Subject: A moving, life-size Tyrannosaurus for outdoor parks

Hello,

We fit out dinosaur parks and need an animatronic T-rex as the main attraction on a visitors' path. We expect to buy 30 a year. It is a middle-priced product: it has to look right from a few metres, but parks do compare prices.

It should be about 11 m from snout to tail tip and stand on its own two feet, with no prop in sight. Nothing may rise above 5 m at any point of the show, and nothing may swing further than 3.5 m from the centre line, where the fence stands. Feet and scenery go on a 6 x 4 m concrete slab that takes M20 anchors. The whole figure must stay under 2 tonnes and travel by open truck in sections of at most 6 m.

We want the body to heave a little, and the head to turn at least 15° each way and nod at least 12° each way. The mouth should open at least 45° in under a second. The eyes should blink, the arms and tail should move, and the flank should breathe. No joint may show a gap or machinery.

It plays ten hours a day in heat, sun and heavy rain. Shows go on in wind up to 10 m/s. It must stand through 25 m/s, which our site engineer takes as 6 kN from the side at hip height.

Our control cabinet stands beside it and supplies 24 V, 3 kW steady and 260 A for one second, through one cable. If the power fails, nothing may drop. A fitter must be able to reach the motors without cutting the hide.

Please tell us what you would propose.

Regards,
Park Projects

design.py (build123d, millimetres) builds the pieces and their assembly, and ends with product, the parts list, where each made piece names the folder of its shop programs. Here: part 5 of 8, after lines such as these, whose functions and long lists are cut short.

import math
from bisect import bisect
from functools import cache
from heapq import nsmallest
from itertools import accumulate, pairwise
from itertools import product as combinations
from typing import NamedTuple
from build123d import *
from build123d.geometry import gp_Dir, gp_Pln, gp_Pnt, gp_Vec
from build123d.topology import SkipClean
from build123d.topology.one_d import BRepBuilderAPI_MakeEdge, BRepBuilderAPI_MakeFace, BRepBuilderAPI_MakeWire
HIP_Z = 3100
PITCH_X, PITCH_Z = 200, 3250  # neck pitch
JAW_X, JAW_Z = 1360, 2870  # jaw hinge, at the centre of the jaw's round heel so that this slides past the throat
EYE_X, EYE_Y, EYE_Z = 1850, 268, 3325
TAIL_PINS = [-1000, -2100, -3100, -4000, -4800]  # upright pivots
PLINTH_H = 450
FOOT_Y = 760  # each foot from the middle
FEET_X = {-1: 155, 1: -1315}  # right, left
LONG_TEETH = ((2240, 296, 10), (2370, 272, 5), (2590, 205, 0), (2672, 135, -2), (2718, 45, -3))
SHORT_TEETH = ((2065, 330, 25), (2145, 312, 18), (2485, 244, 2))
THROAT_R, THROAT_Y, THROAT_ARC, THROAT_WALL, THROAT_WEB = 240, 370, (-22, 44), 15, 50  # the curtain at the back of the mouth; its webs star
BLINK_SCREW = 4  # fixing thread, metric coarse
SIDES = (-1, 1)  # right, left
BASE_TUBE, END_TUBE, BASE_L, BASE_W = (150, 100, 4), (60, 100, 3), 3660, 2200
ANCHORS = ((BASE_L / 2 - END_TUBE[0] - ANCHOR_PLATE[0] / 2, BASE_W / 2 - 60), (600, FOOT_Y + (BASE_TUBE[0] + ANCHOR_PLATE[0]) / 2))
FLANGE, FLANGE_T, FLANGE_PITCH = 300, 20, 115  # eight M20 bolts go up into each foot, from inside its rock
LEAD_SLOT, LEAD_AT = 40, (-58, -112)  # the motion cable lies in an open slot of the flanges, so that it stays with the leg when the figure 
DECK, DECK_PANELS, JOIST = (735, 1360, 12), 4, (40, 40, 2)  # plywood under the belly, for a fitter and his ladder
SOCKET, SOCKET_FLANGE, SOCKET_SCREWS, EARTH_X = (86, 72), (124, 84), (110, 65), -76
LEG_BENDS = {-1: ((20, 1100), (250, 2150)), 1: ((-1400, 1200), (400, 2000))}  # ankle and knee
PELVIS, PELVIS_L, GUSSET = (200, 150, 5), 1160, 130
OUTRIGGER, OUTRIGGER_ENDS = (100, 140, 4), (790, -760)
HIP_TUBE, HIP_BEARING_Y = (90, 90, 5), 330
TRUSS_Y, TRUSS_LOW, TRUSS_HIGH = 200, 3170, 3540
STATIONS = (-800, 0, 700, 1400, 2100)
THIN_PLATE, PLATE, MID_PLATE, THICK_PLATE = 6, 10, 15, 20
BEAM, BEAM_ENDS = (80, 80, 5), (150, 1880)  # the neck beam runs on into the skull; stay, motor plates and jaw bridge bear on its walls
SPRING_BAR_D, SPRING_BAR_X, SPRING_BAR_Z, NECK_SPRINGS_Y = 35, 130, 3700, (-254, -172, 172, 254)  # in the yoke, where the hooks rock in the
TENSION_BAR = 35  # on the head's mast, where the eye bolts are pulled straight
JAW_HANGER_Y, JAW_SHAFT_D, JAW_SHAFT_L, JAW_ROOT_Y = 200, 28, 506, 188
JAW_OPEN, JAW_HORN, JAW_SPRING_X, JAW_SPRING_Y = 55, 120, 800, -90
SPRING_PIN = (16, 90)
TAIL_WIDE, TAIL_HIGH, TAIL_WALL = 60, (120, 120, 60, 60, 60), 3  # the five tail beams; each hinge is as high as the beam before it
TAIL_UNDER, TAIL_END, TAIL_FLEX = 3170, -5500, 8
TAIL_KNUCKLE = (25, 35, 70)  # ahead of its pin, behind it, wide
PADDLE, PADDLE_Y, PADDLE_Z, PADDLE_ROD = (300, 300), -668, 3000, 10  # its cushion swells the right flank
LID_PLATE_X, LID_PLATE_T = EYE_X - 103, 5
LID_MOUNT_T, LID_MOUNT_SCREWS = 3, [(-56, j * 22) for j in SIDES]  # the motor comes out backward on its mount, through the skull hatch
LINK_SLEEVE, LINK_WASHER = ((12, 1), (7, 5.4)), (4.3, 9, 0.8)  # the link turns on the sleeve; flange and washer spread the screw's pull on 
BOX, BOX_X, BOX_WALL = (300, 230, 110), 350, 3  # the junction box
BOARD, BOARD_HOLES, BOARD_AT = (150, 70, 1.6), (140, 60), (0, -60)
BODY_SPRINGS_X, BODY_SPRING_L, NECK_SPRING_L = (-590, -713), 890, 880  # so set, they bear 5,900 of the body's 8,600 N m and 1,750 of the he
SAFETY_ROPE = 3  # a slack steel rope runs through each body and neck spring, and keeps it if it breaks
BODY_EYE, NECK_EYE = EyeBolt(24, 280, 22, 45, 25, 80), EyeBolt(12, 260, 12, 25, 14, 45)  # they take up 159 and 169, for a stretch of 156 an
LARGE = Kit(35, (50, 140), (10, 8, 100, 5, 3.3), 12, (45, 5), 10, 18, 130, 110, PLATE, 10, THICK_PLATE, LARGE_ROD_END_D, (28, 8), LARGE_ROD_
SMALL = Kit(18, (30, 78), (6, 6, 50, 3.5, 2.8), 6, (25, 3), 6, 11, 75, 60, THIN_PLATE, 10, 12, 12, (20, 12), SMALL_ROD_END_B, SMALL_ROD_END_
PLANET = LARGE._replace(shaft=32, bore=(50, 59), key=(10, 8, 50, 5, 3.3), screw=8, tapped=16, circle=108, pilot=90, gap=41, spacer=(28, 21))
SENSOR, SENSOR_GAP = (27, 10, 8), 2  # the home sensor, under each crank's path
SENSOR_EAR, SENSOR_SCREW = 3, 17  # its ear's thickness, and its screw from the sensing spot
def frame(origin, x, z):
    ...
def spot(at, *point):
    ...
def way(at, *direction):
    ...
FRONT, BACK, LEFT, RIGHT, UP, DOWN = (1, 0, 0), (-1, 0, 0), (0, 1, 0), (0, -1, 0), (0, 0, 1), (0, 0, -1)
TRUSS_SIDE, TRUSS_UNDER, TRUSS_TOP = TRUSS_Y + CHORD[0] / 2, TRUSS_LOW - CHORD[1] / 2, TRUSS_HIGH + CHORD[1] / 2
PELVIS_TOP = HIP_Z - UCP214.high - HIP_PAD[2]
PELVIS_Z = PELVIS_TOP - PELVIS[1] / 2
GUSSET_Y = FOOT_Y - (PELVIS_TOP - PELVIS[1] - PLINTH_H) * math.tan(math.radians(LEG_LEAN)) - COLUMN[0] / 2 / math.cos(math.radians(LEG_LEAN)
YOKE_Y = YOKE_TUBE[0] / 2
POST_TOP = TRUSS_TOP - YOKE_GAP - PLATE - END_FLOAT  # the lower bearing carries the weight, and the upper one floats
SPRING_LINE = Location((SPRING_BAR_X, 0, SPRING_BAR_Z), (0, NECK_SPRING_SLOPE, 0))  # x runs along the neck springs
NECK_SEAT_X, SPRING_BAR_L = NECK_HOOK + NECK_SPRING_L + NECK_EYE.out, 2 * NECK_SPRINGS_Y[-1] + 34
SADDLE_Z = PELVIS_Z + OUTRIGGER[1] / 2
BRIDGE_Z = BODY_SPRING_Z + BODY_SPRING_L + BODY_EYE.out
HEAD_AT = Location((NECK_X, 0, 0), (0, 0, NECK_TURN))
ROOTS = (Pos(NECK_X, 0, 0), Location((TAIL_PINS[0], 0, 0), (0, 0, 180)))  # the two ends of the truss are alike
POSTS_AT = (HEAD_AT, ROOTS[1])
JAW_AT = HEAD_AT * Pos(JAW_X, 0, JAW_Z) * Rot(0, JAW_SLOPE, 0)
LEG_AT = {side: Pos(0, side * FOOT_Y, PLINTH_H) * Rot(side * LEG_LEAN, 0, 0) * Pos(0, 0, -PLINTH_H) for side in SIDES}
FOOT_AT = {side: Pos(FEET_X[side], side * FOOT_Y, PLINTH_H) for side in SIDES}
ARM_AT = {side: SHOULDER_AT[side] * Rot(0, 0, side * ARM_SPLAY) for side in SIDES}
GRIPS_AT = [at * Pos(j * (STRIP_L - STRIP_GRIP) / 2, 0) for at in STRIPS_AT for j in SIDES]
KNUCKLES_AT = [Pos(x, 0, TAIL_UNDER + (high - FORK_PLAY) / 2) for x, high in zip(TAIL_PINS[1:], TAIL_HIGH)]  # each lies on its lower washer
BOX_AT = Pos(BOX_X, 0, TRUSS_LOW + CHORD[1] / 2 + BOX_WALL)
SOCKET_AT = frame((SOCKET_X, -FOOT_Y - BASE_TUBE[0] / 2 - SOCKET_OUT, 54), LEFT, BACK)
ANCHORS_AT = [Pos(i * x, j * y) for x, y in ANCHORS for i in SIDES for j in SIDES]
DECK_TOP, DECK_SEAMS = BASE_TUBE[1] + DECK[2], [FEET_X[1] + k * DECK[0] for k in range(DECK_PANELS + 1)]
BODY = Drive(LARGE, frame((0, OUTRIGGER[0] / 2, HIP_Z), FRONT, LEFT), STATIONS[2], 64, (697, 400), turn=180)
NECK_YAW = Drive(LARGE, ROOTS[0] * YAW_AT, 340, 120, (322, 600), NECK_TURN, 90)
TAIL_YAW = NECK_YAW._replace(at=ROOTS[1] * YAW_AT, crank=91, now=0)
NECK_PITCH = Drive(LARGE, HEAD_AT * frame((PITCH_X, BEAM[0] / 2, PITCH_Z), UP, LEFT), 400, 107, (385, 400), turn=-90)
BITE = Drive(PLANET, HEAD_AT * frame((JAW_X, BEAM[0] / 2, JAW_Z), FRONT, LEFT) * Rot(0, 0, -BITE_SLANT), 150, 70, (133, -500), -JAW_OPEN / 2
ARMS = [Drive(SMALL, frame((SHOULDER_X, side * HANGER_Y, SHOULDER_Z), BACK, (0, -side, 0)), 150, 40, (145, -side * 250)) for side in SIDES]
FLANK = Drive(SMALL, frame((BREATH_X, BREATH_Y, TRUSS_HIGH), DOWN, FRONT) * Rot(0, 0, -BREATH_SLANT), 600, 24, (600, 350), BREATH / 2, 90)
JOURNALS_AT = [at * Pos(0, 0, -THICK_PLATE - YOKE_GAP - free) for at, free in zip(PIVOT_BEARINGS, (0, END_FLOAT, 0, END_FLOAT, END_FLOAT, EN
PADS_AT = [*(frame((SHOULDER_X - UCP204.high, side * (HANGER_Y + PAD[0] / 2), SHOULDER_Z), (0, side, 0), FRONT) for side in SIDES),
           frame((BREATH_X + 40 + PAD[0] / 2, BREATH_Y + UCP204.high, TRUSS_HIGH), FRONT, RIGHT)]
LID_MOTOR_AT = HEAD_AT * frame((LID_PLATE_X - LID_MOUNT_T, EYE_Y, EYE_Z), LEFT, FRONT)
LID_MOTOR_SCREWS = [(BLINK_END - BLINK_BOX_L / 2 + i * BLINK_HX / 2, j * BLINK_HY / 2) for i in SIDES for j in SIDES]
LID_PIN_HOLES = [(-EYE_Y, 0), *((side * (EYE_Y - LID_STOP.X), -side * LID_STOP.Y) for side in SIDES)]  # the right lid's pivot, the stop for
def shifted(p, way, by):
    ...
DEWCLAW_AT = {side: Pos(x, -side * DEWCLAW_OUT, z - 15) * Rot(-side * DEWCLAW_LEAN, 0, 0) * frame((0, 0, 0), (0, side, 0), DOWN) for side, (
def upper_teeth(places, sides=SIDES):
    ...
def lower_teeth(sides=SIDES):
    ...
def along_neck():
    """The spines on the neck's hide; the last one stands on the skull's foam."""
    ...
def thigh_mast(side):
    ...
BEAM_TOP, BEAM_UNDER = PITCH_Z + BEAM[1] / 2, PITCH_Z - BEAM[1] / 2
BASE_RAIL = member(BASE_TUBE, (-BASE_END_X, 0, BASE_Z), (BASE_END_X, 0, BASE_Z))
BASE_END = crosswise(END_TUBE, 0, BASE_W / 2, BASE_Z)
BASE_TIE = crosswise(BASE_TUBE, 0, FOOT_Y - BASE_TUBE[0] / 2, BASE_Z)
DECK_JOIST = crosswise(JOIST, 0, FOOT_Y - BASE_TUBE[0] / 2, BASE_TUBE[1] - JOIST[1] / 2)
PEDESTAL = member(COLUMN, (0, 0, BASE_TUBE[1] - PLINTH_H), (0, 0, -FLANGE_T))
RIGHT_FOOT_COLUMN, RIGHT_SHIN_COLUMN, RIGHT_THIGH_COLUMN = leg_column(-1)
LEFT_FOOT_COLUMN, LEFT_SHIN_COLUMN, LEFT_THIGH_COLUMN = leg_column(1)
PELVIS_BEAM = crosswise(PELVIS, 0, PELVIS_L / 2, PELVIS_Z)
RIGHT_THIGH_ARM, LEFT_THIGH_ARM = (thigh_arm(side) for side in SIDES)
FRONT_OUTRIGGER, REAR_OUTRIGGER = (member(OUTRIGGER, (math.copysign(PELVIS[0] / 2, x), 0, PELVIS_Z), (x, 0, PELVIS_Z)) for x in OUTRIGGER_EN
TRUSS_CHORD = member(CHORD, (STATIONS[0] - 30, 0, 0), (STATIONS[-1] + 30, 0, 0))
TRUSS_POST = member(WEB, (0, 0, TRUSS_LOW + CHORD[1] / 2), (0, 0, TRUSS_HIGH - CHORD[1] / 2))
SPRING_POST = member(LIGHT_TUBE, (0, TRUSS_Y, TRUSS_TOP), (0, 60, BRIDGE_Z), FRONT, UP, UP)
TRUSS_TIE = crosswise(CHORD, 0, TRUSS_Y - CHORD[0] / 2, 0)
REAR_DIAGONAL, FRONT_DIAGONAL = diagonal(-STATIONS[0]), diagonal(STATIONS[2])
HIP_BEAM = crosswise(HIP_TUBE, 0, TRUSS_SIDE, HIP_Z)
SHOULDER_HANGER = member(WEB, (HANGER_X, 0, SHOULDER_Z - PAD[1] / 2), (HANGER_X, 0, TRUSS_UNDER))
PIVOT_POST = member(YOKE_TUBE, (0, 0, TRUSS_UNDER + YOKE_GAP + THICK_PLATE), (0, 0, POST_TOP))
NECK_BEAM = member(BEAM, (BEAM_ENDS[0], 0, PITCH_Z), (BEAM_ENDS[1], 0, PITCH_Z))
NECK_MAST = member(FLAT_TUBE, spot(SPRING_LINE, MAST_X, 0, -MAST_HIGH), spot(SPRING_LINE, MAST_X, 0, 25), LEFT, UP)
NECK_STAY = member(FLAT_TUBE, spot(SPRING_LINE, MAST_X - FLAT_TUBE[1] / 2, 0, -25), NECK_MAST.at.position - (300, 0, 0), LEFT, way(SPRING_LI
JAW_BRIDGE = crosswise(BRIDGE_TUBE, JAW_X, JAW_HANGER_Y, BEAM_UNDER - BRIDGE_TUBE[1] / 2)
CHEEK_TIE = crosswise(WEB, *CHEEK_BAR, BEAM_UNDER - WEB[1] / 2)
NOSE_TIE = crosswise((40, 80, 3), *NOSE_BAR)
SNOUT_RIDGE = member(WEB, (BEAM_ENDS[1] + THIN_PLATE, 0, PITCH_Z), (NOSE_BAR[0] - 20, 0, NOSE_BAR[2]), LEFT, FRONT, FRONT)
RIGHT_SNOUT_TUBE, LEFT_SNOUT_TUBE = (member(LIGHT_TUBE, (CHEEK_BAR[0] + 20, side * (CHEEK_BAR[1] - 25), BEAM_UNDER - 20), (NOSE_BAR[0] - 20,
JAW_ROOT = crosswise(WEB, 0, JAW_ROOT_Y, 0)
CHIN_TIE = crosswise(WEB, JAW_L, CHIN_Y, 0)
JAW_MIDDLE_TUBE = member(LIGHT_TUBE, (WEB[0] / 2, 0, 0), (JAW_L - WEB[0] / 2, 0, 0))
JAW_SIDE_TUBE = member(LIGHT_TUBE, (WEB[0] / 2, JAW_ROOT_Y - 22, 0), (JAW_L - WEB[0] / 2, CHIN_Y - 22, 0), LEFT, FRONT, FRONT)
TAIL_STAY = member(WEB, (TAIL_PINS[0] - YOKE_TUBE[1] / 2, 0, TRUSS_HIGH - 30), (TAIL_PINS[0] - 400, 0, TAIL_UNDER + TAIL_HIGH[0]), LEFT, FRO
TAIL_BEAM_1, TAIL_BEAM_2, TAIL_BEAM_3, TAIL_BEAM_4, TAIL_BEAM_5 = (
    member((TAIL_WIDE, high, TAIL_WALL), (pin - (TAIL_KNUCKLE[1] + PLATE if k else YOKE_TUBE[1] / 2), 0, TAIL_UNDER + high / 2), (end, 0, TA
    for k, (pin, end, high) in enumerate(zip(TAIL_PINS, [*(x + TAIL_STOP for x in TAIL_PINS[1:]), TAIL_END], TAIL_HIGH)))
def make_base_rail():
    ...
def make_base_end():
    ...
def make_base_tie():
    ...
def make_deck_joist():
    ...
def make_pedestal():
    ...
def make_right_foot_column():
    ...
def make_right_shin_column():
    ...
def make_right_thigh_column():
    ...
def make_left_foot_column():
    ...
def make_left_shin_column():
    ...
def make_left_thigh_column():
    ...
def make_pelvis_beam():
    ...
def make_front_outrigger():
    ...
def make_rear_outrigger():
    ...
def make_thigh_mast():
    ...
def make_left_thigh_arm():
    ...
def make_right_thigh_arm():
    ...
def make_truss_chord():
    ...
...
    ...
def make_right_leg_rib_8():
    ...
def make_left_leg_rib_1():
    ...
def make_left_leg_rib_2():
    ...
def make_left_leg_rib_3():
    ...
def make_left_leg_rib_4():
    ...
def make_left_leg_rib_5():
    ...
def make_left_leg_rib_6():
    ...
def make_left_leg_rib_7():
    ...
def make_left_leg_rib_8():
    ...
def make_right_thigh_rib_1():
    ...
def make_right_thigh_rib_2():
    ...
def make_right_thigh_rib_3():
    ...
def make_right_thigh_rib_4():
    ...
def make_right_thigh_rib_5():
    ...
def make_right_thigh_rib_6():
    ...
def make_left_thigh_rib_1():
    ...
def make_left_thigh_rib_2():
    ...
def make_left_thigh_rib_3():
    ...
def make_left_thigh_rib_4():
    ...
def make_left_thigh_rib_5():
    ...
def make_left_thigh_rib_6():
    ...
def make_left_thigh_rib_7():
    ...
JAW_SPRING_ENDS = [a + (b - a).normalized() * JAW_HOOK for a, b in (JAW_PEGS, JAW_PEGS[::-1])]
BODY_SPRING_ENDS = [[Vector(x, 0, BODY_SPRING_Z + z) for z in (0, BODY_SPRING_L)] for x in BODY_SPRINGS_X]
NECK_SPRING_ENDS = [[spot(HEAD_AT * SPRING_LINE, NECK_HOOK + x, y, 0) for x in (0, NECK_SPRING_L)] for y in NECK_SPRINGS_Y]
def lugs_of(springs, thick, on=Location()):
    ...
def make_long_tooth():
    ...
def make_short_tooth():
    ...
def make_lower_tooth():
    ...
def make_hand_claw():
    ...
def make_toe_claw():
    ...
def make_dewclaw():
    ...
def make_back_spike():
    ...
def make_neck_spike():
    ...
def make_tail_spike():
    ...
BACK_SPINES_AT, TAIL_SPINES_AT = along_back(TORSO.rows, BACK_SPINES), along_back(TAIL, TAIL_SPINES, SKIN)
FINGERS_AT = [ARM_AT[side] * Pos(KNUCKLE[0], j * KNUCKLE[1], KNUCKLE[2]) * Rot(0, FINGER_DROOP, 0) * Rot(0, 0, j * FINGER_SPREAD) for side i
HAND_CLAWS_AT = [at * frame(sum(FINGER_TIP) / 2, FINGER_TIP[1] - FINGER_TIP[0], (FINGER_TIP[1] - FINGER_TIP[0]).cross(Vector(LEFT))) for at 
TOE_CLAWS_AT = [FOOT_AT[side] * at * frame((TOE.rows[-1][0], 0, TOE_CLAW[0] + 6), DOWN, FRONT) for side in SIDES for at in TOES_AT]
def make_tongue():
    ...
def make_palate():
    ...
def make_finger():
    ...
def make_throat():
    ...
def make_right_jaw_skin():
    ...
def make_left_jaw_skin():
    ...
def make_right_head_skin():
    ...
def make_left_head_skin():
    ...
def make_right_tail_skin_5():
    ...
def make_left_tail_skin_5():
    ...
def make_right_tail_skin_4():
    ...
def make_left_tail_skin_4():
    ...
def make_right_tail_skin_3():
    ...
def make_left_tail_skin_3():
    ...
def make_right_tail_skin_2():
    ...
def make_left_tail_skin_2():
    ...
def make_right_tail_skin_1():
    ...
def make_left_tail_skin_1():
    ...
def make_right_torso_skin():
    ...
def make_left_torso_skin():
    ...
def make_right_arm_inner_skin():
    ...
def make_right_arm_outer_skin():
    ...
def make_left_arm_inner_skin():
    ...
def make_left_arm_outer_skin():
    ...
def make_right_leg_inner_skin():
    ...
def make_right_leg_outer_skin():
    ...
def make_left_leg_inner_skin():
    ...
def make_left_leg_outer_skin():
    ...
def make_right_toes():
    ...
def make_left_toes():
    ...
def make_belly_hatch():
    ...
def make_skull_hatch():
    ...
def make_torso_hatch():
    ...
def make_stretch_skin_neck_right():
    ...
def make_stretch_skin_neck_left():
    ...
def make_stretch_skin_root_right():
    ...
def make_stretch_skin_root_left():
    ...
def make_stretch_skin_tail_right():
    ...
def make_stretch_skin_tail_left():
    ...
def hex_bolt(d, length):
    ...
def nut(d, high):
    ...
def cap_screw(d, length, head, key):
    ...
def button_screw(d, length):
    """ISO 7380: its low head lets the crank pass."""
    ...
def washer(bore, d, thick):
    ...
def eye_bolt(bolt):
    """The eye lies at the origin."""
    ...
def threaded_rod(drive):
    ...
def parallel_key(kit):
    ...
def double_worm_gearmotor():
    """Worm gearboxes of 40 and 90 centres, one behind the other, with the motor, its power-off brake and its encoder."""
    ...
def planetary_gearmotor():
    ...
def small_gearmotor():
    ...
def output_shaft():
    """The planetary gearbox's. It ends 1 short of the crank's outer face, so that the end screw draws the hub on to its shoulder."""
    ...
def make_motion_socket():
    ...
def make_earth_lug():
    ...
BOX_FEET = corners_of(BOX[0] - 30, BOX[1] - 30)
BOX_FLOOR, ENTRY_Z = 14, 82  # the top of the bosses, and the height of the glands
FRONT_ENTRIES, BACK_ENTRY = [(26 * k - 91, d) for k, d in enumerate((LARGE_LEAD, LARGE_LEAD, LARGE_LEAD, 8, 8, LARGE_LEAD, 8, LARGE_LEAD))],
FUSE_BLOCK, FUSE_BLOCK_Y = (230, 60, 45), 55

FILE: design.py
BOX_SCREWS = [*corners_of(*BOARD_HOLES, *BOARD_AT), *((j * (FUSE_BLOCK[0] / 2 - 6), FUSE_BLOCK_Y) for j in SIDES)]
BLINK_SCREWS_AT = [*(LID_MOTOR_AT * Pos(x, y, LID_MOUNT_T) for x, y in LID_MOTOR_SCREWS), *(LID_MOTOR_AT * Location((x, y, 0), (180, 0, 0)) for x, y in LID_MOUNT_SCREWS)]


def make_junction_box():
    with BuildPart() as box:
        with BuildSketch():
            RectangleRounded(*BOX[:2], 8)
        extrude(amount=BOX[2])
        entries = [*((1, *entry) for entry in FRONT_ENTRIES), (-1, *BACK_ENTRY)]
        for end, y, d in entries:
            with Locations(Location((end * (BOX[0] / 2 + 8), y, ENTRY_Z), (0, 90, 0))):
                Cylinder(d / 2 + 4, 20)
                Cylinder(d / 2 + 0.25, 30, mode=Mode.SUBTRACT)
        with BuildSketch(Plane.XY.offset(BOX_WALL)):
            RectangleRounded(BOX[0] - 2 * BOX_WALL, BOX[1] - 2 * BOX_WALL, 5)
        extrude(amount=BOX[2], mode=Mode.SUBTRACT)
        with Locations(*BOX_SCREWS):
            Cylinder(3.6, BOX_FLOOR, align=ON_END)
        with Locations(*BOX_FEET):
            Cylinder(5, BOX_FLOOR, align=ON_END)
            Hole(2, 11)
        with Locations(*((x, y, BOX_FLOOR) for x, y in BOX_SCREWS)):
            Hole(1.5, 8)
    return box.part


def make_junction_lid():
    with BuildPart() as lid:
        with BuildSketch():
            RectangleRounded(*BOX[:2], 8)
        extrude(amount=BOX_WALL)
        with BuildSketch():
            RectangleRounded(BOX[0] - 2 * BOX_WALL, BOX[1] - 2 * BOX_WALL, 5)
            RectangleRounded(BOX[0] - 4 * BOX_WALL, BOX[1] - 4 * BOX_WALL, 2, mode=Mode.SUBTRACT)
        extrude(amount=-6)
    return lid.part


def make_fuse_block():
    with BuildPart() as block:
        Box(FUSE_BLOCK[0], 35, BOARD[2], align=ON_END)
        with GridLocations(11, 1, 18, 1):
            Box(10, *FUSE_BLOCK[1:], align=ON_END)
        with GridLocations(FUSE_BLOCK[0] - 12, 1, 2, 1):
            Hole(1.7)
    return block.part

def make_encoder_board():
    with BuildPart() as board:
        Box(*BOARD, align=ON_END)
        with Locations(*corners_of(*BOARD_HOLES)):
            Hole(1.6)
    return board.part


def make_body_gearmotor():
    return double_worm_gearmotor()


def make_body_gearmotor_shaft():
    return keyed_bore(LARGE)


def make_yaw_gearmotor():
    return double_worm_gearmotor()


def make_yaw_gearmotor_shaft():
    return keyed_bore(LARGE)


def make_pitch_gearmotor():
    return double_worm_gearmotor()


def make_pitch_gearmotor_shaft():
    return keyed_bore(LARGE)


def make_jaw_gearmotor():
    return planetary_gearmotor()


def make_jaw_gearmotor_shaft():
    return output_shaft()


def make_small_gearmotor():
    return small_gearmotor()


def make_small_gearmotor_shaft():
    return keyed_bore(SMALL)


def make_large_motor_bolt():
    return button_screw(10, 25)


def make_large_key():
    return parallel_key(LARGE)


def make_large_pin_bolt():
    return hex_bolt(PIN_SCREW, 16)


def make_jaw_motor_bolt():
    return button_screw(8, 25)


def make_jaw_key():
    return parallel_key(PLANET)


def make_pin_washer():
    return washer(*PIN_WASHER)


def make_small_motor_bolt():
    return button_screw(6, 16)


def make_small_key():
    return parallel_key(SMALL)


def make_small_pin_bolt():
    return hex_bolt(12, 40)


def make_large_end_bolt():
    return hex_bolt(12, 25)


def make_short_stud():
    return threaded_rod(BODY)


def make_long_stud():
    return threaded_rod(NECK_YAW)


def make_jaw_stud():
    return threaded_rod(BITE)


def make_large_jam_nut():
    return nut(LARGE.pin, LARGE.pin / 2)


def make_small_end_bolt():
    return hex_bolt(6, 12)


def make_arm_stud():
    return threaded_rod(ARMS[0])


def make_flank_stud():
    return threaded_rod(FLANK)


def make_small_jam_nut():
    return nut(SMALL.pin, SMALL.pin / 2)


def make_sensor_screw():
    return cap_screw(3, 8, 5.5, 2.5)


def make_flange_bolt():
    return hex_bolt(20, 40)


def make_hip_washer():
    return washer(21, 37, 3)


def make_hip_bolt():
    return hex_bolt(20, 50)


def make_pivot_bolt():
    return hex_bolt(16, 35)


def make_jaw_bolt():
    return hex_bolt(14, 30)


def make_pad_washer():
    return washer(10.5, 20, 2)


def make_pad_bolt():
    return hex_bolt(10, 30)


def make_strip_bolt():
    return hex_bolt(8, 40)


def make_cross_bolt():
    return cap_screw(8, 50, 13, 6)


def make_cross_nut():
    return nut(8, 9.2)


def make_body_eye_bolt():
    return eye_bolt(BODY_EYE)


def make_body_eye_nut():
    return nut(BODY_EYE.d, 21.5)


def make_neck_eye_bolt():
    return eye_bolt(NECK_EYE)


def make_neck_eye_nut():
    return nut(NECK_EYE.d, 10.8)


def make_cap_screw():
    return cap_screw(4, 10, 7, 3)


def make_blink_screw():
    return cap_screw(BLINK_SCREW, 8, 7, 3)


def make_box_screw():
    return cap_screw(4, 12, 7, 3)


def make_earth_bolt():
    return hex_bolt(6, 10)


def make_board_screw():
    return cap_screw(3, 8, 5.5, 2.5)


def make_link_nut():
    return nut(4, 3.2)


def make_link_washer():
    return washer(*LINK_WASHER)


# ---- What the product's list is made with
PRIMER, BRIGHT, ZINC = "#7a3326 paint", "bright steel", "zinc steel"
HIDE, FLESH, STONE = "#cfb08c rubber", "#b5524c rubber", "#ecebe6 rubber"
IVORY, HORN = "#efe4c4 plastic", "#3a3634 plastic"
PITCHES = {3: 0.5, 4: 0.7, 6: 1, 8: 1.25, 10: 1.5, 12: 1.75, 14: 2, 16: 2, 20: 2.5, 24: 3}


def copies(part, places):
    return [at * part for at in places]


def each(piece, *numbers):
    return [f"{piece}-{n}" for n in numbers]


def series(piece, first, last):
    return each(piece, *range(first, last + 1))


def joined(how, copy, *others):
    return [[copy, other, how] for other in others]


def both_sides(piece, *others):
    """The welds of a pair of bars: the first copies lie on the left, and the second on the right."""
    return [[f"{piece}-{n}", f"{other}-{n}", "weld"] for n in (1, 2) for other in others]


def put(direction, travel, *names):
    return {"put": list(names), "from": direction, "travel": travel}


def planted(piece, places):
    """The steps that set each copy down along its own axis."""
    return [put(way(at, *UP), 120, f"{piece}-{k}") for k, at in enumerate(places, 1)]


def lattice(name, at, first, *others):
    """The steps that weld hoops and stringers into a panel on the bench, and lay it over the ribs: on the left, then on the right."""
    steps = []
    for n, side, out in ((1, "left", way(at, *LEFT)), (2, "right", way(at, *RIGHT))):
        bars = [put(-out if "hoop" in bar else out, 60, f"{bar}-{n}") for bar in others]
        steps += [{"group": f"{side} {name}", "steps": [{"put": [f"{first}-{n}"]}, *bars]}, put(out, 200, f"@{side} {name}")]
    return steps


def tapped(d, x, y, z0, z1):
    return {"male": False, "d": d, "pitch": PITCHES[d], "from": [x, y, z0], "to": [x, y, z1]}


def face_threads(kit):
    return [tapped(kit.screw, x, y, 0, -kit.tapped) for x, y in motor_screws(kit)]


def eye_thread(bolt):
    return [{**tapped(bolt.d, 0, 0, -bolt.eye / 2 - 2, -bolt.length), "male": True}]


def hinge(name, on, moves, at, axis, *span, **more):
    return {"name": name, "type": "hinge", "on": on, "moves": moves, "at": at, "axis": axis, **({"range": span} if span else {}), **more}


KNUCKLES = [*each("High tail knuckle", 1, 2), *each("Low tail knuckle", 1, 2)]
SPINE_STRIPS = [*each("Wide spine strip", 1, 2), *each("Narrow spine strip", 1, 2)]
NECK_SKIN, ROOT_SKIN, TAIL_SKIN = ([f"Stretch skin {place} {side}-1" for side in ("right", "left")] for place in ("neck", "root", "tail"))

# Each linkage: its name, its sizes, the body of its gearmotor and the body of its lever
LINKAGES = [("body", BODY, "ground", "torso"), ("neck yaw", NECK_YAW, "torso", "neck yoke"), ("neck pitch", NECK_PITCH, "head", "neck yoke"), ("tail", TAIL_YAW, "torso", "tail"),
            ("jaw", BITE, "head", "jaw"), ("right arm", ARMS[0], "torso", "right arm"), ("left arm", ARMS[1], "torso", "left arm"), ("flank", FLANK, "torso", "flank")]


def crank_joints(name, drive, on, _):
    return [hinge(f"{name} crank", on, f"{name} crank", drive.motor_at.position, way(drive.at, *UP)),
            hinge(f"{name} rod", f"{name} crank", f"{name} rod", drive.rod_ends()[0].position, way(drive.at, *UP))]


def driven(joint, drive, motor, number, rated, peak, rpm):
    """A gearmotor's torque and speed, taken through its linkage at mid travel. The large ones can be driven back, and have brakes; the small 100:1 worms lock themselves."""
    ratio = drive.motor[0] / drive.crank
    return {"joint": joint, "by": [f"{motor}-{number}", f"{motor} shaft-{number}"], "rated": round(rated * ratio), "peak": round(peak * ratio), "speed": round(6 * rpm / ratio, 1), "brake": drive.kit is not SMALL}


def lead(d, *stops):
    """A cable through stops of a body, a place and a heading; those of the head and its yoke count from the neck's shaft."""
    frames = [HEAD_AT if body in ("head", "neck yoke") and not isinstance(point, Vector) else Location() for body, point, _ in stops]
    return {"d": d, "finish": "black rubber", "through": [[body, spot(at, *point), way(at, *heading).normalized()] for at, (body, point, heading) in zip(frames, stops)]}


def from_box(entry):
    """From a fuse terminal out through a gland in the box's front."""
    y = FRONT_ENTRIES[entry][0]
    return [("torso", spot(BOX_AT, 22 * entry - 93, FUSE_BLOCK_Y - 12, BOX_FLOOR + FUSE_BLOCK[2]), (1, -0.3, 1)), ("torso", spot(BOX_AT, BOX[0] / 2 - 18, y, ENTRY_Z), FRONT),
            ("torso", spot(BOX_AT, BOX[0] / 2 + 35, y, ENTRY_Z), FRONT)]


BLOCK_TERMINAL = (-93, FUSE_BLOCK_Y + 10, BOX_FLOOR + FUSE_BLOCK[2])


def to_board(d, terminal, heading, place):
    """From the block's signal terminals to the pads of a connector on the board."""
    return lead(d, ("torso", spot(BOX_AT, *terminal), heading), ("torso", spot(BOX_AT * Pos(*BOARD_AT), *place, BOX_FLOOR + BOARD[2]), DOWN))


def plug(body, at, point, out):
    return [(body, spot(at, *shifted(point, out, 45)), -way(at, *out)), (body, spot(at, *point), -way(at, *out))]


def from_sensor(_, drive, on, __):
    """A home sensor's own lead: flat along the motor plate, round its edge, and into the motor's terminal box."""
    z = drive.kit.plate + 2
    stops = {LARGE: [((70, -75, z), (1, -0.4, 0)), ((125, -110, z), (1, -0.6, 0)), ((215, -140, -90), DOWN), ((182, -140, -164), BACK)],
             SMALL: [((45, -54, z), (1, -0.3, 0)), ((85, -45, -25), DOWN), ((135, 26, -74), LEFT)],
             PLANET: [((50, -80, 20), DOWN), ((55, -70, -190), DOWN), ((22, -58, -250), BACK)]}[drive.kit]
    return lead(3, (on, spot(drive.sensor_at, 8, -SENSOR[1] / 2, 2), way(drive.motor_at, 1, -1, 0)), *((on, spot(drive.motor_at, *point), way(drive.motor_at, *heading)) for point, heading in stops))


def to_head(entry, z):
    """Along the truss, and past the neck's two axes in a slack loop."""
    return [*from_box(entry), ("torso", (1100, -90, z), FRONT), ("torso", (2020, -110, z), FRONT), ("neck yoke", (40, -200, z - 130), FRONT), ("head", (400, -190, z - 40), FRONT)]


def safety_rope(bodies, ends, seat, bolt, on=Location()):
    """Its swaged loops lie in the spring's lug and round the neck of the eye bolt. It is longer than the spring's full stretch."""
    along, aside = (ends[1] - ends[0]).normalized(), way(on, *LEFT)
    stops = [(bodies[0], ends[0], aside), (bodies[0], ends[0] + along * 45 + aside * 18, along), (bodies[1], ends[1] - along * 20 + aside * 20, along),
             (bodies[1], spot(seat, 0, 0, bolt.out / 2) + aside * bolt.d / 2, -aside)]
    return {"d": SAFETY_ROPE, "finish": ZINC, "through": [list(stop) for stop in stops]}


def up_the_leg():
    """From the socket round the middle anchor, up through both flanges and along the right leg's column."""
    x, y = FEET_X[-1] + LEAD_AT[0], -FOOT_Y + LEAD_AT[1]
    return [("ground", spot(SOCKET_AT, 0, 0, -28), FRONT), ("ground", (-ANCHORS[1][0], -ANCHORS[1][1] - 80, 54), FRONT),
            ("ground", (x - 130, y - 8, 54), FRONT), ("ground", (x, y, 190), UP), ("ground", (x, y, PLINTH_H + 70), UP),
            *(("ground", spot(LEG_AT[-1], bx, -112, bz), UP) for bx, bz in LEG_BENDS[-1]), ("ground", (-60, -630, 2700), (-1, 0, 1)), ("ground", (-165, -560, 3000), (0, 1, 2.5)),
            ("torso", (-160, -290, 3290), LEFT), ("torso", (-160, -130, 3290), LEFT), ("torso", spot(BOX_AT, -BOX[0] / 2 - 160, BACK_ENTRY[0], ENTRY_Z), FRONT)]


if __name__ == "__main__":
    assembly = Compound(children=[
        make_stretch_skin_neck_right(),  # Stretch skin neck right-1
        make_stretch_skin_neck_left(),  # Stretch skin neck left-1
        make_stretch_skin_root_right(),  # Stretch skin root right-1
        make_stretch_skin_root_left(),  # Stretch skin root left-1
        make_stretch_skin_tail_right(),  # Stretch skin tail right-1
        make_stretch_skin_tail_left(),  # Stretch skin tail left-1
        HEAD_AT * Pos(JAW_X, 0, JAW_Z) * Rot(0, -sum(THROAT_ARC) / 2, 0) * make_throat(),  # Throat-1
        HEAD_AT * make_right_jaw_skin(),  # Right jaw skin-1
        HEAD_AT * make_left_jaw_skin(),  # Left jaw skin-1
        HEAD_AT * make_tongue(),  # Tongue-1
        HEAD_AT * make_palate(),  # Palate-1
        *copies(make_lower_tooth(), [HEAD_AT * at for at in lower_teeth()]),  # Lower tooth
        HEAD_AT * make_right_head_skin(),  # Right head skin-1
        HEAD_AT * make_left_head_skin(),  # Left head skin-1
        make_right_tail_skin_5(),  # Right tail skin 5-1
        make_left_tail_skin_5(),  # Left tail skin 5-1
        make_right_tail_skin_4(),  # Right tail skin 4-1
        make_left_tail_skin_4(),  # Left tail skin 4-1
        make_right_tail_skin_3(),  # Right tail skin 3-1
        make_left_tail_skin_3(),  # Left tail skin 3-1
        make_right_tail_skin_2(),  # Right tail skin 2-1
        make_left_tail_skin_2(),  # Left tail skin 2-1
        make_right_tail_skin_1(),  # Right tail skin 1-1
        make_left_tail_skin_1(),  # Left tail skin 1-1
        FLANK_PADDLE.at * Pos(0, 0, PADDLE_ROD / 2 - 1) * make_flank_cushion(),  # Flank cushion-1
        make_right_torso_skin(),  # Right torso skin-1
        make_left_torso_skin(),  # Left torso skin-1
        ARM_AT[-1] * make_right_arm_inner_skin(),  # Right arm inner skin-1
        ARM_AT[-1] * make_right_arm_outer_skin(),  # Right arm outer skin-1
        ARM_AT[1] * make_left_arm_inner_skin(),  # Left arm inner skin-1
        ARM_AT[1] * make_left_arm_outer_skin(),  # Left arm outer skin-1
        LEG_AT[-1] * make_right_leg_inner_skin(),  # Right leg inner skin-1
        LEG_AT[-1] * make_right_leg_outer_skin(),  # Right leg outer skin-1
        LEG_AT[1] * make_left_leg_inner_skin(),  # Left leg inner skin-1
        LEG_AT[1] * make_left_leg_outer_skin(),  # Left leg outer skin-1
        FOOT_AT[-1] * make_right_toes(),  # Right toes-1
        FOOT_AT[1] * make_left_toes(),  # Left toes-1
        make_belly_hatch(),  # Belly hatch-1
        HEAD_AT * make_skull_hatch(),  # Skull hatch-1
        make_torso_hatch(),  # Torso hatch-1
        *copies(make_finger(), FINGERS_AT),  # Finger
        *copies(make_long_tooth(), [HEAD_AT * at for at in upper_teeth(LONG_TEETH)]),  # Long tooth
        *copies(make_short_tooth(), [HEAD_AT * at for at in upper_teeth(SHORT_TEETH)]),  # Short tooth
        *copies(make_hand_claw(), HAND_CLAWS_AT),  # Hand claw
        *copies(make_toe_claw(), TOE_CLAWS_AT),  # Toe claw
        *copies(make_dewclaw(), [LEG_AT[side] * DEWCLAW_AT[side] for side in SIDES]),  # Dewclaw
        *copies(make_back_spike(), BACK_SPINES_AT),  # Back spike
        *copies(make_neck_spike(), along_neck()),  # Neck spike
        *copies(make_tail_spike(), TAIL_SPINES_AT),  # Tail spike
        *copies(make_base_rail(), [Pos(0, side * FOOT_Y) * BASE_RAIL.at for side in SIDES]),  # Base rail
        *copies(make_base_end(), [Pos(j * (BASE_L - END_TUBE[0]) / 2, 0) * BASE_END.at for j in SIDES]),  # Base end
        *copies(make_base_tie(), [Pos(FEET_X[side], 0) * BASE_TIE.at for side in SIDES]),  # Base tie
        *copies(make_deck_joist(), [Pos(x, 0) * DECK_JOIST.at for x in DECK_SEAMS if x not in FEET_X.values()]),  # Deck joist
        *copies(make_pedestal(), [FOOT_AT[side] * PEDESTAL.at for side in SIDES]),  # Pedestal
        *copies(make_anchor_plate(), ANCHORS_AT),  # Anchor plate
        *copies(make_deck_panel(), [Pos(x + DECK[0] / 2, 0, BASE_TUBE[1]) for x in DECK_SEAMS[:-1]]),  # Deck panel
        *copies(make_foot_plate(), [FOOT_AT[side] * Pos(0, 0, -FLANGE_T) for side in SIDES]),  # Foot plate
        SOCKET_AT * Pos(0, 0, -THIN_PLATE) * make_socket_bracket(),  # Socket bracket-1
        SOCKET_AT * make_motion_socket(),  # Motion socket-1
        SOCKET_AT * Pos(EARTH_X, 0) * make_earth_lug(),  # Earth lug-1
        RIGHT_FOOT_COLUMN.at * make_right_foot_column(),  # Right foot column-1
        RIGHT_SHIN_COLUMN.at * make_right_shin_column(),  # Right shin column-1
        RIGHT_THIGH_COLUMN.at * make_right_thigh_column(),  # Right thigh column-1
        LEFT_FOOT_COLUMN.at * make_left_foot_column(),  # Left foot column-1
        LEFT_SHIN_COLUMN.at * make_left_shin_column(),  # Left shin column-1
        LEFT_THIGH_COLUMN.at * make_left_thigh_column(),  # Left thigh column-1
        PELVIS_BEAM.at * make_pelvis_beam(),  # Pelvis beam-1
        FRONT_OUTRIGGER.at * make_front_outrigger(),  # Front outrigger-1
        REAR_OUTRIGGER.at * make_rear_outrigger(),  # Rear outrigger-1
        *copies(make_thigh_mast(), [thigh_mast(side).at for side in SIDES]),  # Thigh mast
        LEFT_THIGH_ARM.at * make_left_thigh_arm(),  # Left thigh arm-1
        RIGHT_THIGH_ARM.at * make_right_thigh_arm(),  # Right thigh arm-1
        *copies(make_leg_flange(), [FOOT_AT[side] for side in SIDES]),  # Leg flange
        *copies(make_pelvis_cap(), [frame((0, side * PELVIS_L / 2, PELVIS_Z), (-side, 0, 0), (0, side, 0)) for side in SIDES]),  # Pelvis cap
        *copies(make_pelvis_gusset(), [frame((25 - side * PLATE / 2, side * GUSSET_Y, PELVIS_TOP - PELVIS[1]), (0, side, 0), (side, 0, 0)) for side in SIDES]),  # Pelvis gusset
        *copies(make_hip_pad(), [Pos(0, side * HIP_BEARING_Y, PELVIS_TOP) for side in SIDES]),  # Hip pad
        BODY.plate_at * make_body_motor_plate(),  # Body motor plate-1
        Pos(sum(BODY_SPRINGS_X) / 2, 0, SADDLE_Z) * make_spring_saddle(),  # Spring saddle-1
        frame((OUTRIGGER_ENDS[1], 0, PELVIS_Z), RIGHT, BACK) * make_outrigger_cap(),  # Outrigger cap-1
        *copies(make_body_spring_lug(), lugs_of(BODY_SPRING_ENDS, PLATE)[::2]),  # Body spring lug
        *copies(make_truss_chord(), [Pos(0, side * TRUSS_Y, z) * TRUSS_CHORD.at for z in (TRUSS_LOW, TRUSS_HIGH) for side in SIDES]),  # Truss chord
        *copies(make_truss_post(), [Pos(x, side * TRUSS_Y) * TRUSS_POST.at for x in STATIONS for side in SIDES]),  # Truss post
        *copies(make_spring_post(), [Location((x, 0, 0), (0, 0, turn)) * SPRING_POST.at for x in BODY_SPRINGS_X for turn in (0, 180)]),  # Spring post
        *copies(make_spring_bridge(), [Pos(x, 0, BRIDGE_Z) for x in BODY_SPRINGS_X]),  # Spring bridge
        *copies(make_truss_tie(), [Pos(x, 0, z) * TRUSS_TIE.at for z, row in ((TRUSS_LOW, STATIONS[2:4]), (TRUSS_HIGH, STATIONS[1:4])) for x in row]),  # Truss tie
        *copies(make_rear_diagonal(), [Pos(0, side * TRUSS_Y) * Rot(0, 0, 180) * REAR_DIAGONAL.at for side in SIDES]),  # Rear diagonal
        *copies(make_front_diagonal(), [Pos(x, side * TRUSS_Y) * FRONT_DIAGONAL.at for x in STATIONS[1:4] for side in SIDES]),  # Front diagonal
        HIP_BEAM.at * make_hip_beam(),  # Hip beam-1
        *copies(make_shoulder_hanger(), [Pos(0, side * TRUSS_Y) * SHOULDER_HANGER.at for side in SIDES]),  # Shoulder hanger
        *copies(make_hip_cheek(), [frame((0, side * TRUSS_SIDE, HIP_Z), (-side, 0, 0), (0, side, 0)) for side in SIDES]),  # Hip cheek
        *copies(make_hip_journal(), [frame((0, side * (TRUSS_SIDE + PLATE - HIP_JOURNAL[0][1]), HIP_Z), FRONT, (0, side, 0)) for side in SIDES]),  # Hip journal
        *copies(make_foot_pilot(), [FOOT_AT[side] * Pos(0, 0, -FLANGE_T) for side in SIDES]),  # Foot pilot
        *copies(make_bearing_shelf(), [root * Pos(0, 0, z) for root in ROOTS for z in (TRUSS_UNDER - THICK_PLATE, TRUSS_TOP)]),  # Bearing shelf
        *copies(make_yaw_motor_plate(), [NECK_YAW.plate_at, TAIL_YAW.plate_at]),  # Yaw motor plate
        Pos(BODY.lever, BODY.over_pins(-LARGE.crank / 2)[1].position.Y, TRUSS_UNDER - PLATE) * make_body_lug_foot(),  # Body lug foot-1
        BODY.over_pins(-LARGE.crank)[1] * make_body_lug(),  # Body lug-1
        *copies(make_lifting_eye(), [frame((x, side * TRUSS_Y + MID_PLATE / 2, TRUSS_TOP), FRONT, RIGHT) for x in STATIONS[1:4:2] for side in SIDES]),  # Lifting eye
        BOX_AT * Pos(0, 0, -BOX_WALL) * make_box_tray(),  # Box tray-1
        *copies(make_bearing_pad(), [at * Pos(0, 0, -MID_PLATE) for at in PADS_AT]),  # Bearing pad
        *copies(make_arm_motor_plate(), [drive.plate_at for drive in ARMS]),  # Arm motor plate
        FLANK.plate_at * make_flank_motor_plate(),  # Flank motor plate-1
        *copies(make_pivot_post(), [at * PIVOT_POST.at for at in POSTS_AT]),  # Pivot post
        *copies(make_yaw_lever(), [drive.lever_at * Pos(0, 0, -THICK_PLATE) for drive in (NECK_YAW, TAIL_YAW)]),  # Yaw lever
        *copies(make_post_cap(), [at * Pos(0, 0, POST_TOP) for at in POSTS_AT]),  # Post cap
        *copies(make_pivot_journal(), [at * Pos(0, 0, -JOURNAL[0][1]) for at in JOURNALS_AT]),  # Pivot journal
        *copies(make_yoke_cheek(), [HEAD_AT * frame((PITCH_X, y, PITCH_Z), UP, LEFT) for y in (-YOKE_Y - THICK_PLATE, YOKE_Y)]),  # Yoke cheek
        HEAD_AT * SPRING_LINE * frame((NECK_SEAT_X + TENSION_BAR / 2, 0, 0), UP, FRONT) * make_tension_bar(),  # Tension bar-1
        HEAD_AT * frame((SPRING_BAR_X, -SPRING_BAR_L / 2, SPRING_BAR_Z), UP, LEFT) * make_spring_bar(),  # Spring bar-1
        *copies(make_neck_spring_lug(), lugs_of(NECK_SPRING_ENDS, THIN_PLATE, HEAD_AT)[::2]),  # Neck spring lug
        HEAD_AT * NECK_BEAM.at * make_neck_beam(),  # Neck beam-1
        HEAD_AT * NECK_MAST.at * make_neck_mast(),  # Neck mast-1
        HEAD_AT * NECK_STAY.at * make_neck_stay(),  # Neck stay-1
        HEAD_AT * JAW_BRIDGE.at * make_jaw_bridge(),  # Jaw bridge-1
        HEAD_AT * CHEEK_TIE.at * make_cheek_tie(),  # Cheek tie-1
        HEAD_AT * SNOUT_RIDGE.at * make_snout_ridge(),  # Snout ridge-1
        HEAD_AT * RIGHT_SNOUT_TUBE.at * make_right_snout_tube(),  # Right snout tube-1
        HEAD_AT * LEFT_SNOUT_TUBE.at * make_left_snout_tube(),  # Left snout tube-1
        HEAD_AT * NOSE_TIE.at * make_nose_tie(),  # Nose tie-1
        *copies(make_trunnion_pad(), [HEAD_AT * frame((PITCH_X, side * BEAM[0] / 2, PITCH_Z), FRONT, (0, side, 0)) for side in SIDES]),  # Trunnion pad
        NECK_PITCH.plate_at * make_pitch_motor_plate(),  # Pitch motor plate-1
        BITE.plate_at * make_jaw_motor_plate(),  # Jaw motor plate-1
        BITE.sensor_at * Pos(SENSOR_SCREW, 0) * make_sensor_post(),  # Sensor post-1
        HEAD_AT * frame((BEAM_ENDS[1], 0, PITCH_Z), LEFT, FRONT) * make_beam_cap(),  # Beam cap-1
        *copies(make_jaw_hanger(), [HEAD_AT * frame((JAW_X, y, JAW_Z), FRONT, RIGHT) for y in (-JAW_HANGER_Y, JAW_HANGER_Y + MID_PLATE)]),  # Jaw hanger
        HEAD_AT * frame((LID_PLATE_X, 0, EYE_Z), LEFT, FRONT) * make_lid_plate(),  # Lid plate-1
        LID_MOTOR_AT * make_blink_mount(),  # Blink mount-1
        *copies(make_lid_pin(), [HEAD_AT * frame((LID_PLATE_X, y, EYE_Z + z), LEFT, FRONT) for y, z in LID_PIN_HOLES]),  # Lid pin
        HEAD_AT * frame((EYE_X - THIN_PLATE / 2, 0, BEAM_TOP), LEFT, FRONT) * make_eye_stand(),  # Eye stand-1
        HEAD_AT * frame((EYE_X, 0, EYE_Z), UP, LEFT) * make_eye_bar(),  # Eye bar-1
        *copies(make_spring_peg(), [HEAD_AT * frame((x, -BEAM[0] / 2, z), UP, RIGHT) for x, z in ((JAW_SPRING_X, PITCH_Z), (JAW_X, JAW_Z + JAW_HORN))]),  # Spring peg

        *copies(make_jaw_spring_lug(), lugs_of([JAW_SPRING_ENDS], THIN_PLATE, HEAD_AT)),  # Jaw spring lug
        JAW_AT * JAW_ROOT.at * make_jaw_root(),  # Jaw root-1
        JAW_AT * JAW_MIDDLE_TUBE.at * make_jaw_middle_tube(),  # Jaw middle tube-1
        JAW_AT * CHIN_TIE.at * make_chin_tie(),  # Chin tie-1
        *copies(make_jaw_side_tube(), [JAW_AT * Rot(turn, 0, 0) * JAW_SIDE_TUBE.at for turn in (0, 180)]),  # Jaw side tube
        *copies(make_jaw_cap(), [JAW_AT * frame((0, side * JAW_ROOT_Y, 0), FRONT, (0, side, 0)) for side in SIDES]),  # Jaw cap
        BITE.lever_at * Pos(0, 0, -LARGE.crank) * make_jaw_lever(),  # Jaw lever-1
        HEAD_AT * frame((JAW_X, -BEAM[0] / 2 - SPRING_PIN[1] - PLATE, JAW_Z), UP, LEFT) * make_jaw_horn(),  # Jaw horn-1
        JAW_AT * frame((0, -JAW_SHAFT_L / 2, 0), UP, LEFT) * make_jaw_shaft(),  # Jaw shaft-1
        TAIL_BEAM_1.at * make_tail_beam_1(),  # Tail beam 1-1
        TAIL_BEAM_2.at * make_tail_beam_2(),  # Tail beam 2-1
        TAIL_BEAM_3.at * make_tail_beam_3(),  # Tail beam 3-1
        TAIL_BEAM_4.at * make_tail_beam_4(),  # Tail beam 4-1
        TAIL_BEAM_5.at * make_tail_beam_5(),  # Tail beam 5-1
        TAIL_STAY.at * make_tail_stay(),  # Tail stay-1
        *copies(make_tail_lug(), [Pos(x, 0, TAIL_UNDER + z) for x, high in zip(TAIL_PINS[1:], TAIL_HIGH) for z in (-PLATE, high)]),  # Tail lug
        *copies(make_high_tail_knuckle(), KNUCKLES_AT[:2]),  # High tail knuckle
        *copies(make_high_knuckle_plate(), [frame((x - TAIL_KNUCKLE[1], 0, TAIL_UNDER), RIGHT, BACK) for x in TAIL_PINS[1:3]]),  # High knuckle plate
        *copies(make_wide_tail_cross(), [at * Pos(0, 0, -PLATE) for at in GRIPS_AT[:4]]),  # Wide tail cross
        *copies(make_low_tail_knuckle(), KNUCKLES_AT[2:]),  # Low tail knuckle
        *copies(make_low_knuckle_plate(), [frame((x - TAIL_KNUCKLE[1], 0, TAIL_UNDER), RIGHT, BACK) for x in TAIL_PINS[3:]]),  # Low knuckle plate
        *copies(make_narrow_tail_cross(), [at * Pos(0, 0, -PLATE) for at in GRIPS_AT[4:]]),  # Narrow tail cross
        *copies(make_cross_packer(), [at * Pos(0, 0, -2 * PLATE) for at in GRIPS_AT[::2]]),  # Cross packer
        *copies(make_torso_rib_1(), both_ribs(TORSO_RIBS[0])),  # Torso rib 1
        *copies(make_torso_rib_2(), both_ribs(TORSO_RIBS[1])),  # Torso rib 2
        *copies(make_torso_rib_3(), both_ribs(TORSO_RIBS[2])),  # Torso rib 3
        *copies(make_torso_rib_4(), both_ribs(TORSO_RIBS[3])),  # Torso rib 4
        *copies(make_torso_rib_5(), both_ribs(TORSO_RIBS[4])),  # Torso rib 5
        *copies(make_hip_rib_1(), both_ribs(HIP_RIBS[0])),  # Hip rib 1
        *copies(make_hip_rib_2(), both_ribs(HIP_RIBS[1])),  # Hip rib 2
        *copies(make_hip_rib_3(), both_ribs(HIP_RIBS[2])),  # Hip rib 3
        *copies(make_hip_rib_4(), both_ribs(HIP_RIBS[3])),  # Hip rib 4
        *copies(make_torso_hoop_1(), both_ribs(TORSO_HOOPS[0])),  # Torso hoop 1
        *copies(make_torso_hoop_2(), both_ribs(TORSO_HOOPS[1])),  # Torso hoop 2
        *copies(make_torso_hoop_3(), both_ribs(TORSO_HOOPS[2])),  # Torso hoop 3
        *copies(make_torso_hoop_4(), both_ribs(TORSO_HOOPS[3])),  # Torso hoop 4
        *copies(make_torso_stringer_1(), both_stringers(TORSO_STRINGERS[0])),  # Torso stringer 1
        *copies(make_torso_stringer_2(), both_stringers(TORSO_STRINGERS[1])),  # Torso stringer 2
        *copies(make_torso_stringer_3(), both_stringers(TORSO_STRINGERS[2])),  # Torso stringer 3
        *copies(make_torso_stringer_4(), both_stringers(TORSO_STRINGERS[3])),  # Torso stringer 4
        *copies(make_torso_stringer_5(), both_stringers(TORSO_STRINGERS[4])),  # Torso stringer 5
        *copies(make_head_rib_1(), both_ribs(HEAD_RIBS[0], HEAD_AT)),  # Head rib 1
        *copies(make_head_rib_2(), both_ribs(HEAD_RIBS[1], HEAD_AT)),  # Head rib 2
        *copies(make_head_rib_3(), both_ribs(HEAD_RIBS[2], HEAD_AT)),  # Head rib 3
        *copies(make_head_rib_4(), both_ribs(HEAD_RIBS[3], HEAD_AT)),  # Head rib 4
        *copies(make_head_rib_5(), both_ribs(HEAD_RIBS[4], HEAD_AT)),  # Head rib 5
        *copies(make_head_rib_6(), both_ribs(HEAD_RIBS[5], HEAD_AT)),  # Head rib 6
        *copies(make_head_hoop_1(), both_ribs(HEAD_HOOPS[0], HEAD_AT)),  # Head hoop 1
        *copies(make_head_hoop_2(), both_ribs(HEAD_HOOPS[1], HEAD_AT)),  # Head hoop 2
        *copies(make_head_hoop_3(), both_ribs(HEAD_HOOPS[2], HEAD_AT)),  # Head hoop 3
        *copies(make_head_hoop_4(), both_ribs(HEAD_HOOPS[3], HEAD_AT)),  # Head hoop 4
        *copies(make_head_hoop_5(), both_ribs(HEAD_HOOPS[4], HEAD_AT)),  # Head hoop 5
        *copies(make_head_stringer_1(), both_stringers(HEAD_STRINGERS[0], HEAD_AT)),  # Head stringer 1
        *copies(make_head_stringer_2(), both_stringers(HEAD_STRINGERS[1], HEAD_AT)),  # Head stringer 2
        *copies(make_head_stringer_3(), both_stringers(HEAD_STRINGERS[2], HEAD_AT)),  # Head stringer 3
        *copies(make_head_stringer_4(), both_stringers(HEAD_STRINGERS[3], HEAD_AT)),  # Head stringer 4
        *copies(make_head_stringer_5(), both_stringers(HEAD_STRINGERS[4], HEAD_AT)),  # Head stringer 5
        *copies(make_jaw_rib_1(), both_ribs(JAW_RIBS[0], HEAD_AT)),  # Jaw rib 1
        *copies(make_jaw_rib_2(), both_ribs(JAW_RIBS[1], HEAD_AT)),  # Jaw rib 2
        *copies(make_jaw_rib_3(), both_ribs(JAW_RIBS[2], HEAD_AT)),  # Jaw rib 3
        *copies(make_jaw_hoop_1(), both_ribs(JAW_HOOPS[0], HEAD_AT)),  # Jaw hoop 1
        *copies(make_jaw_hoop_2(), both_ribs(JAW_HOOPS[1], HEAD_AT)),  # Jaw hoop 2
        *copies(make_jaw_hoop_3(), both_ribs(JAW_HOOPS[2], HEAD_AT)),  # Jaw hoop 3
        *copies(make_jaw_stringer_1(), both_stringers(JAW_STRINGERS[0], HEAD_AT)),  # Jaw stringer 1
        *copies(make_jaw_stringer_2(), both_stringers(JAW_STRINGERS[1], HEAD_AT)),  # Jaw stringer 2
        *copies(make_tail_rib_1(), both_ribs(TAIL_RIBS[0])),  # Tail rib 1
        *copies(make_tail_rib_2(), both_ribs(TAIL_RIBS[1])),  # Tail rib 2
        *copies(make_tail_rib_3(), both_ribs(TAIL_RIBS[2])),  # Tail rib 3
        *copies(make_tail_rib_4(), both_ribs(TAIL_RIBS[3])),  # Tail rib 4
        *copies(make_tail_rib_5(), both_ribs(TAIL_RIBS[4])),  # Tail rib 5
        *copies(make_tail_rib_6(), both_ribs(TAIL_RIBS[5])),  # Tail rib 6
        *copies(make_tail_rib_7(), both_ribs(TAIL_RIBS[6])),  # Tail rib 7
        *copies(make_tail_rib_8(), both_ribs(TAIL_RIBS[7])),  # Tail rib 8
        *copies(make_tail_rib_9(), both_ribs(TAIL_RIBS[8])),  # Tail rib 9
        *copies(make_tail_rib_10(), both_ribs(TAIL_RIBS[9])),  # Tail rib 10
        *copies(make_tail_rib_11(), both_ribs(TAIL_RIBS[10])),  # Tail rib 11
        *copies(make_tail_rib_12(), both_ribs(TAIL_RIBS[11])),  # Tail rib 12
        *copies(make_tail_rib_13(), both_ribs(TAIL_RIBS[12])),  # Tail rib 13
        *copies(make_tail_rib_14(), both_ribs(TAIL_RIBS[13])),  # Tail rib 14
        *copies(make_tail_rib_15(), both_ribs(TAIL_RIBS[14])),  # Tail rib 15
        *copies(make_tail_stringer_1(), both_stringers(TAIL_STRINGERS[0])),  # Tail stringer 1
        *copies(make_tail_stringer_2(), both_stringers(TAIL_STRINGERS[1])),  # Tail stringer 2
        *copies(make_tail_stringer_3(), both_stringers(TAIL_STRINGERS[2])),  # Tail stringer 3
        *copies(make_tail_stringer_4(), both_stringers(TAIL_STRINGERS[3])),  # Tail stringer 4
        TAIL_TIP_ROD.at * make_tail_tip_rod(),  # Tail tip rod-1
        LEG_RIBS[0].at * make_right_leg_rib_1(),  # Right leg rib 1-1
        LEG_RIBS[1].at * make_right_leg_rib_2(),  # Right leg rib 2-1
        LEG_RIBS[2].at * make_right_leg_rib_3(),  # Right leg rib 3-1
        LEG_RIBS[3].at * make_right_leg_rib_4(),  # Right leg rib 4-1
        LEG_RIBS[4].at * make_right_leg_rib_5(),  # Right leg rib 5-1
        LEG_RIBS[5].at * make_right_leg_rib_6(),  # Right leg rib 6-1
        LEG_RIBS[6].at * make_right_leg_rib_7(),  # Right leg rib 7-1
        LEG_RIBS[7].at * make_right_leg_rib_8(),  # Right leg rib 8-1
        LEG_RIBS[8].at * make_left_leg_rib_1(),  # Left leg rib 1-1
        LEG_RIBS[9].at * make_left_leg_rib_2(),  # Left leg rib 2-1
        LEG_RIBS[10].at * make_left_leg_rib_3(),  # Left leg rib 3-1
        LEG_RIBS[11].at * make_left_leg_rib_4(),  # Left leg rib 4-1
        LEG_RIBS[12].at * make_left_leg_rib_5(),  # Left leg rib 5-1
        LEG_RIBS[13].at * make_left_leg_rib_6(),  # Left leg rib 6-1
        LEG_RIBS[14].at * make_left_leg_rib_7(),  # Left leg rib 7-1
        LEG_RIBS[15].at * make_left_leg_rib_8(),  # Left leg rib 8-1
        THIGH_RIBS[-1][0].at * make_right_thigh_rib_1(),  # Right thigh rib 1-1
        THIGH_RIBS[-1][1].at * make_right_thigh_rib_2(),  # Right thigh rib 2-1
        THIGH_RIBS[-1][2].at * make_right_thigh_rib_3(),  # Right thigh rib 3-1
        THIGH_RIBS[-1][3].at * make_right_thigh_rib_4(),  # Right thigh rib 4-1
        THIGH_RIBS[-1][4].at * make_right_thigh_rib_5(),  # Right thigh rib 5-1
        THIGH_RIBS[-1][5].at * make_right_thigh_rib_6(),  # Right thigh rib 6-1
        THIGH_RIBS[1][0].at * make_left_thigh_rib_1(),  # Left thigh rib 1-1
        THIGH_RIBS[1][1].at * make_left_thigh_rib_2(),  # Left thigh rib 2-1
        THIGH_RIBS[1][2].at * make_left_thigh_rib_3(),  # Left thigh rib 3-1
        THIGH_RIBS[1][3].at * make_left_thigh_rib_4(),  # Left thigh rib 4-1
        THIGH_RIBS[1][4].at * make_left_thigh_rib_5(),  # Left thigh rib 5-1
        THIGH_RIBS[1][5].at * make_left_thigh_rib_6(),  # Left thigh rib 6-1
        THIGH_RIBS[1][6].at * make_left_thigh_rib_7(),  # Left thigh rib 7-1
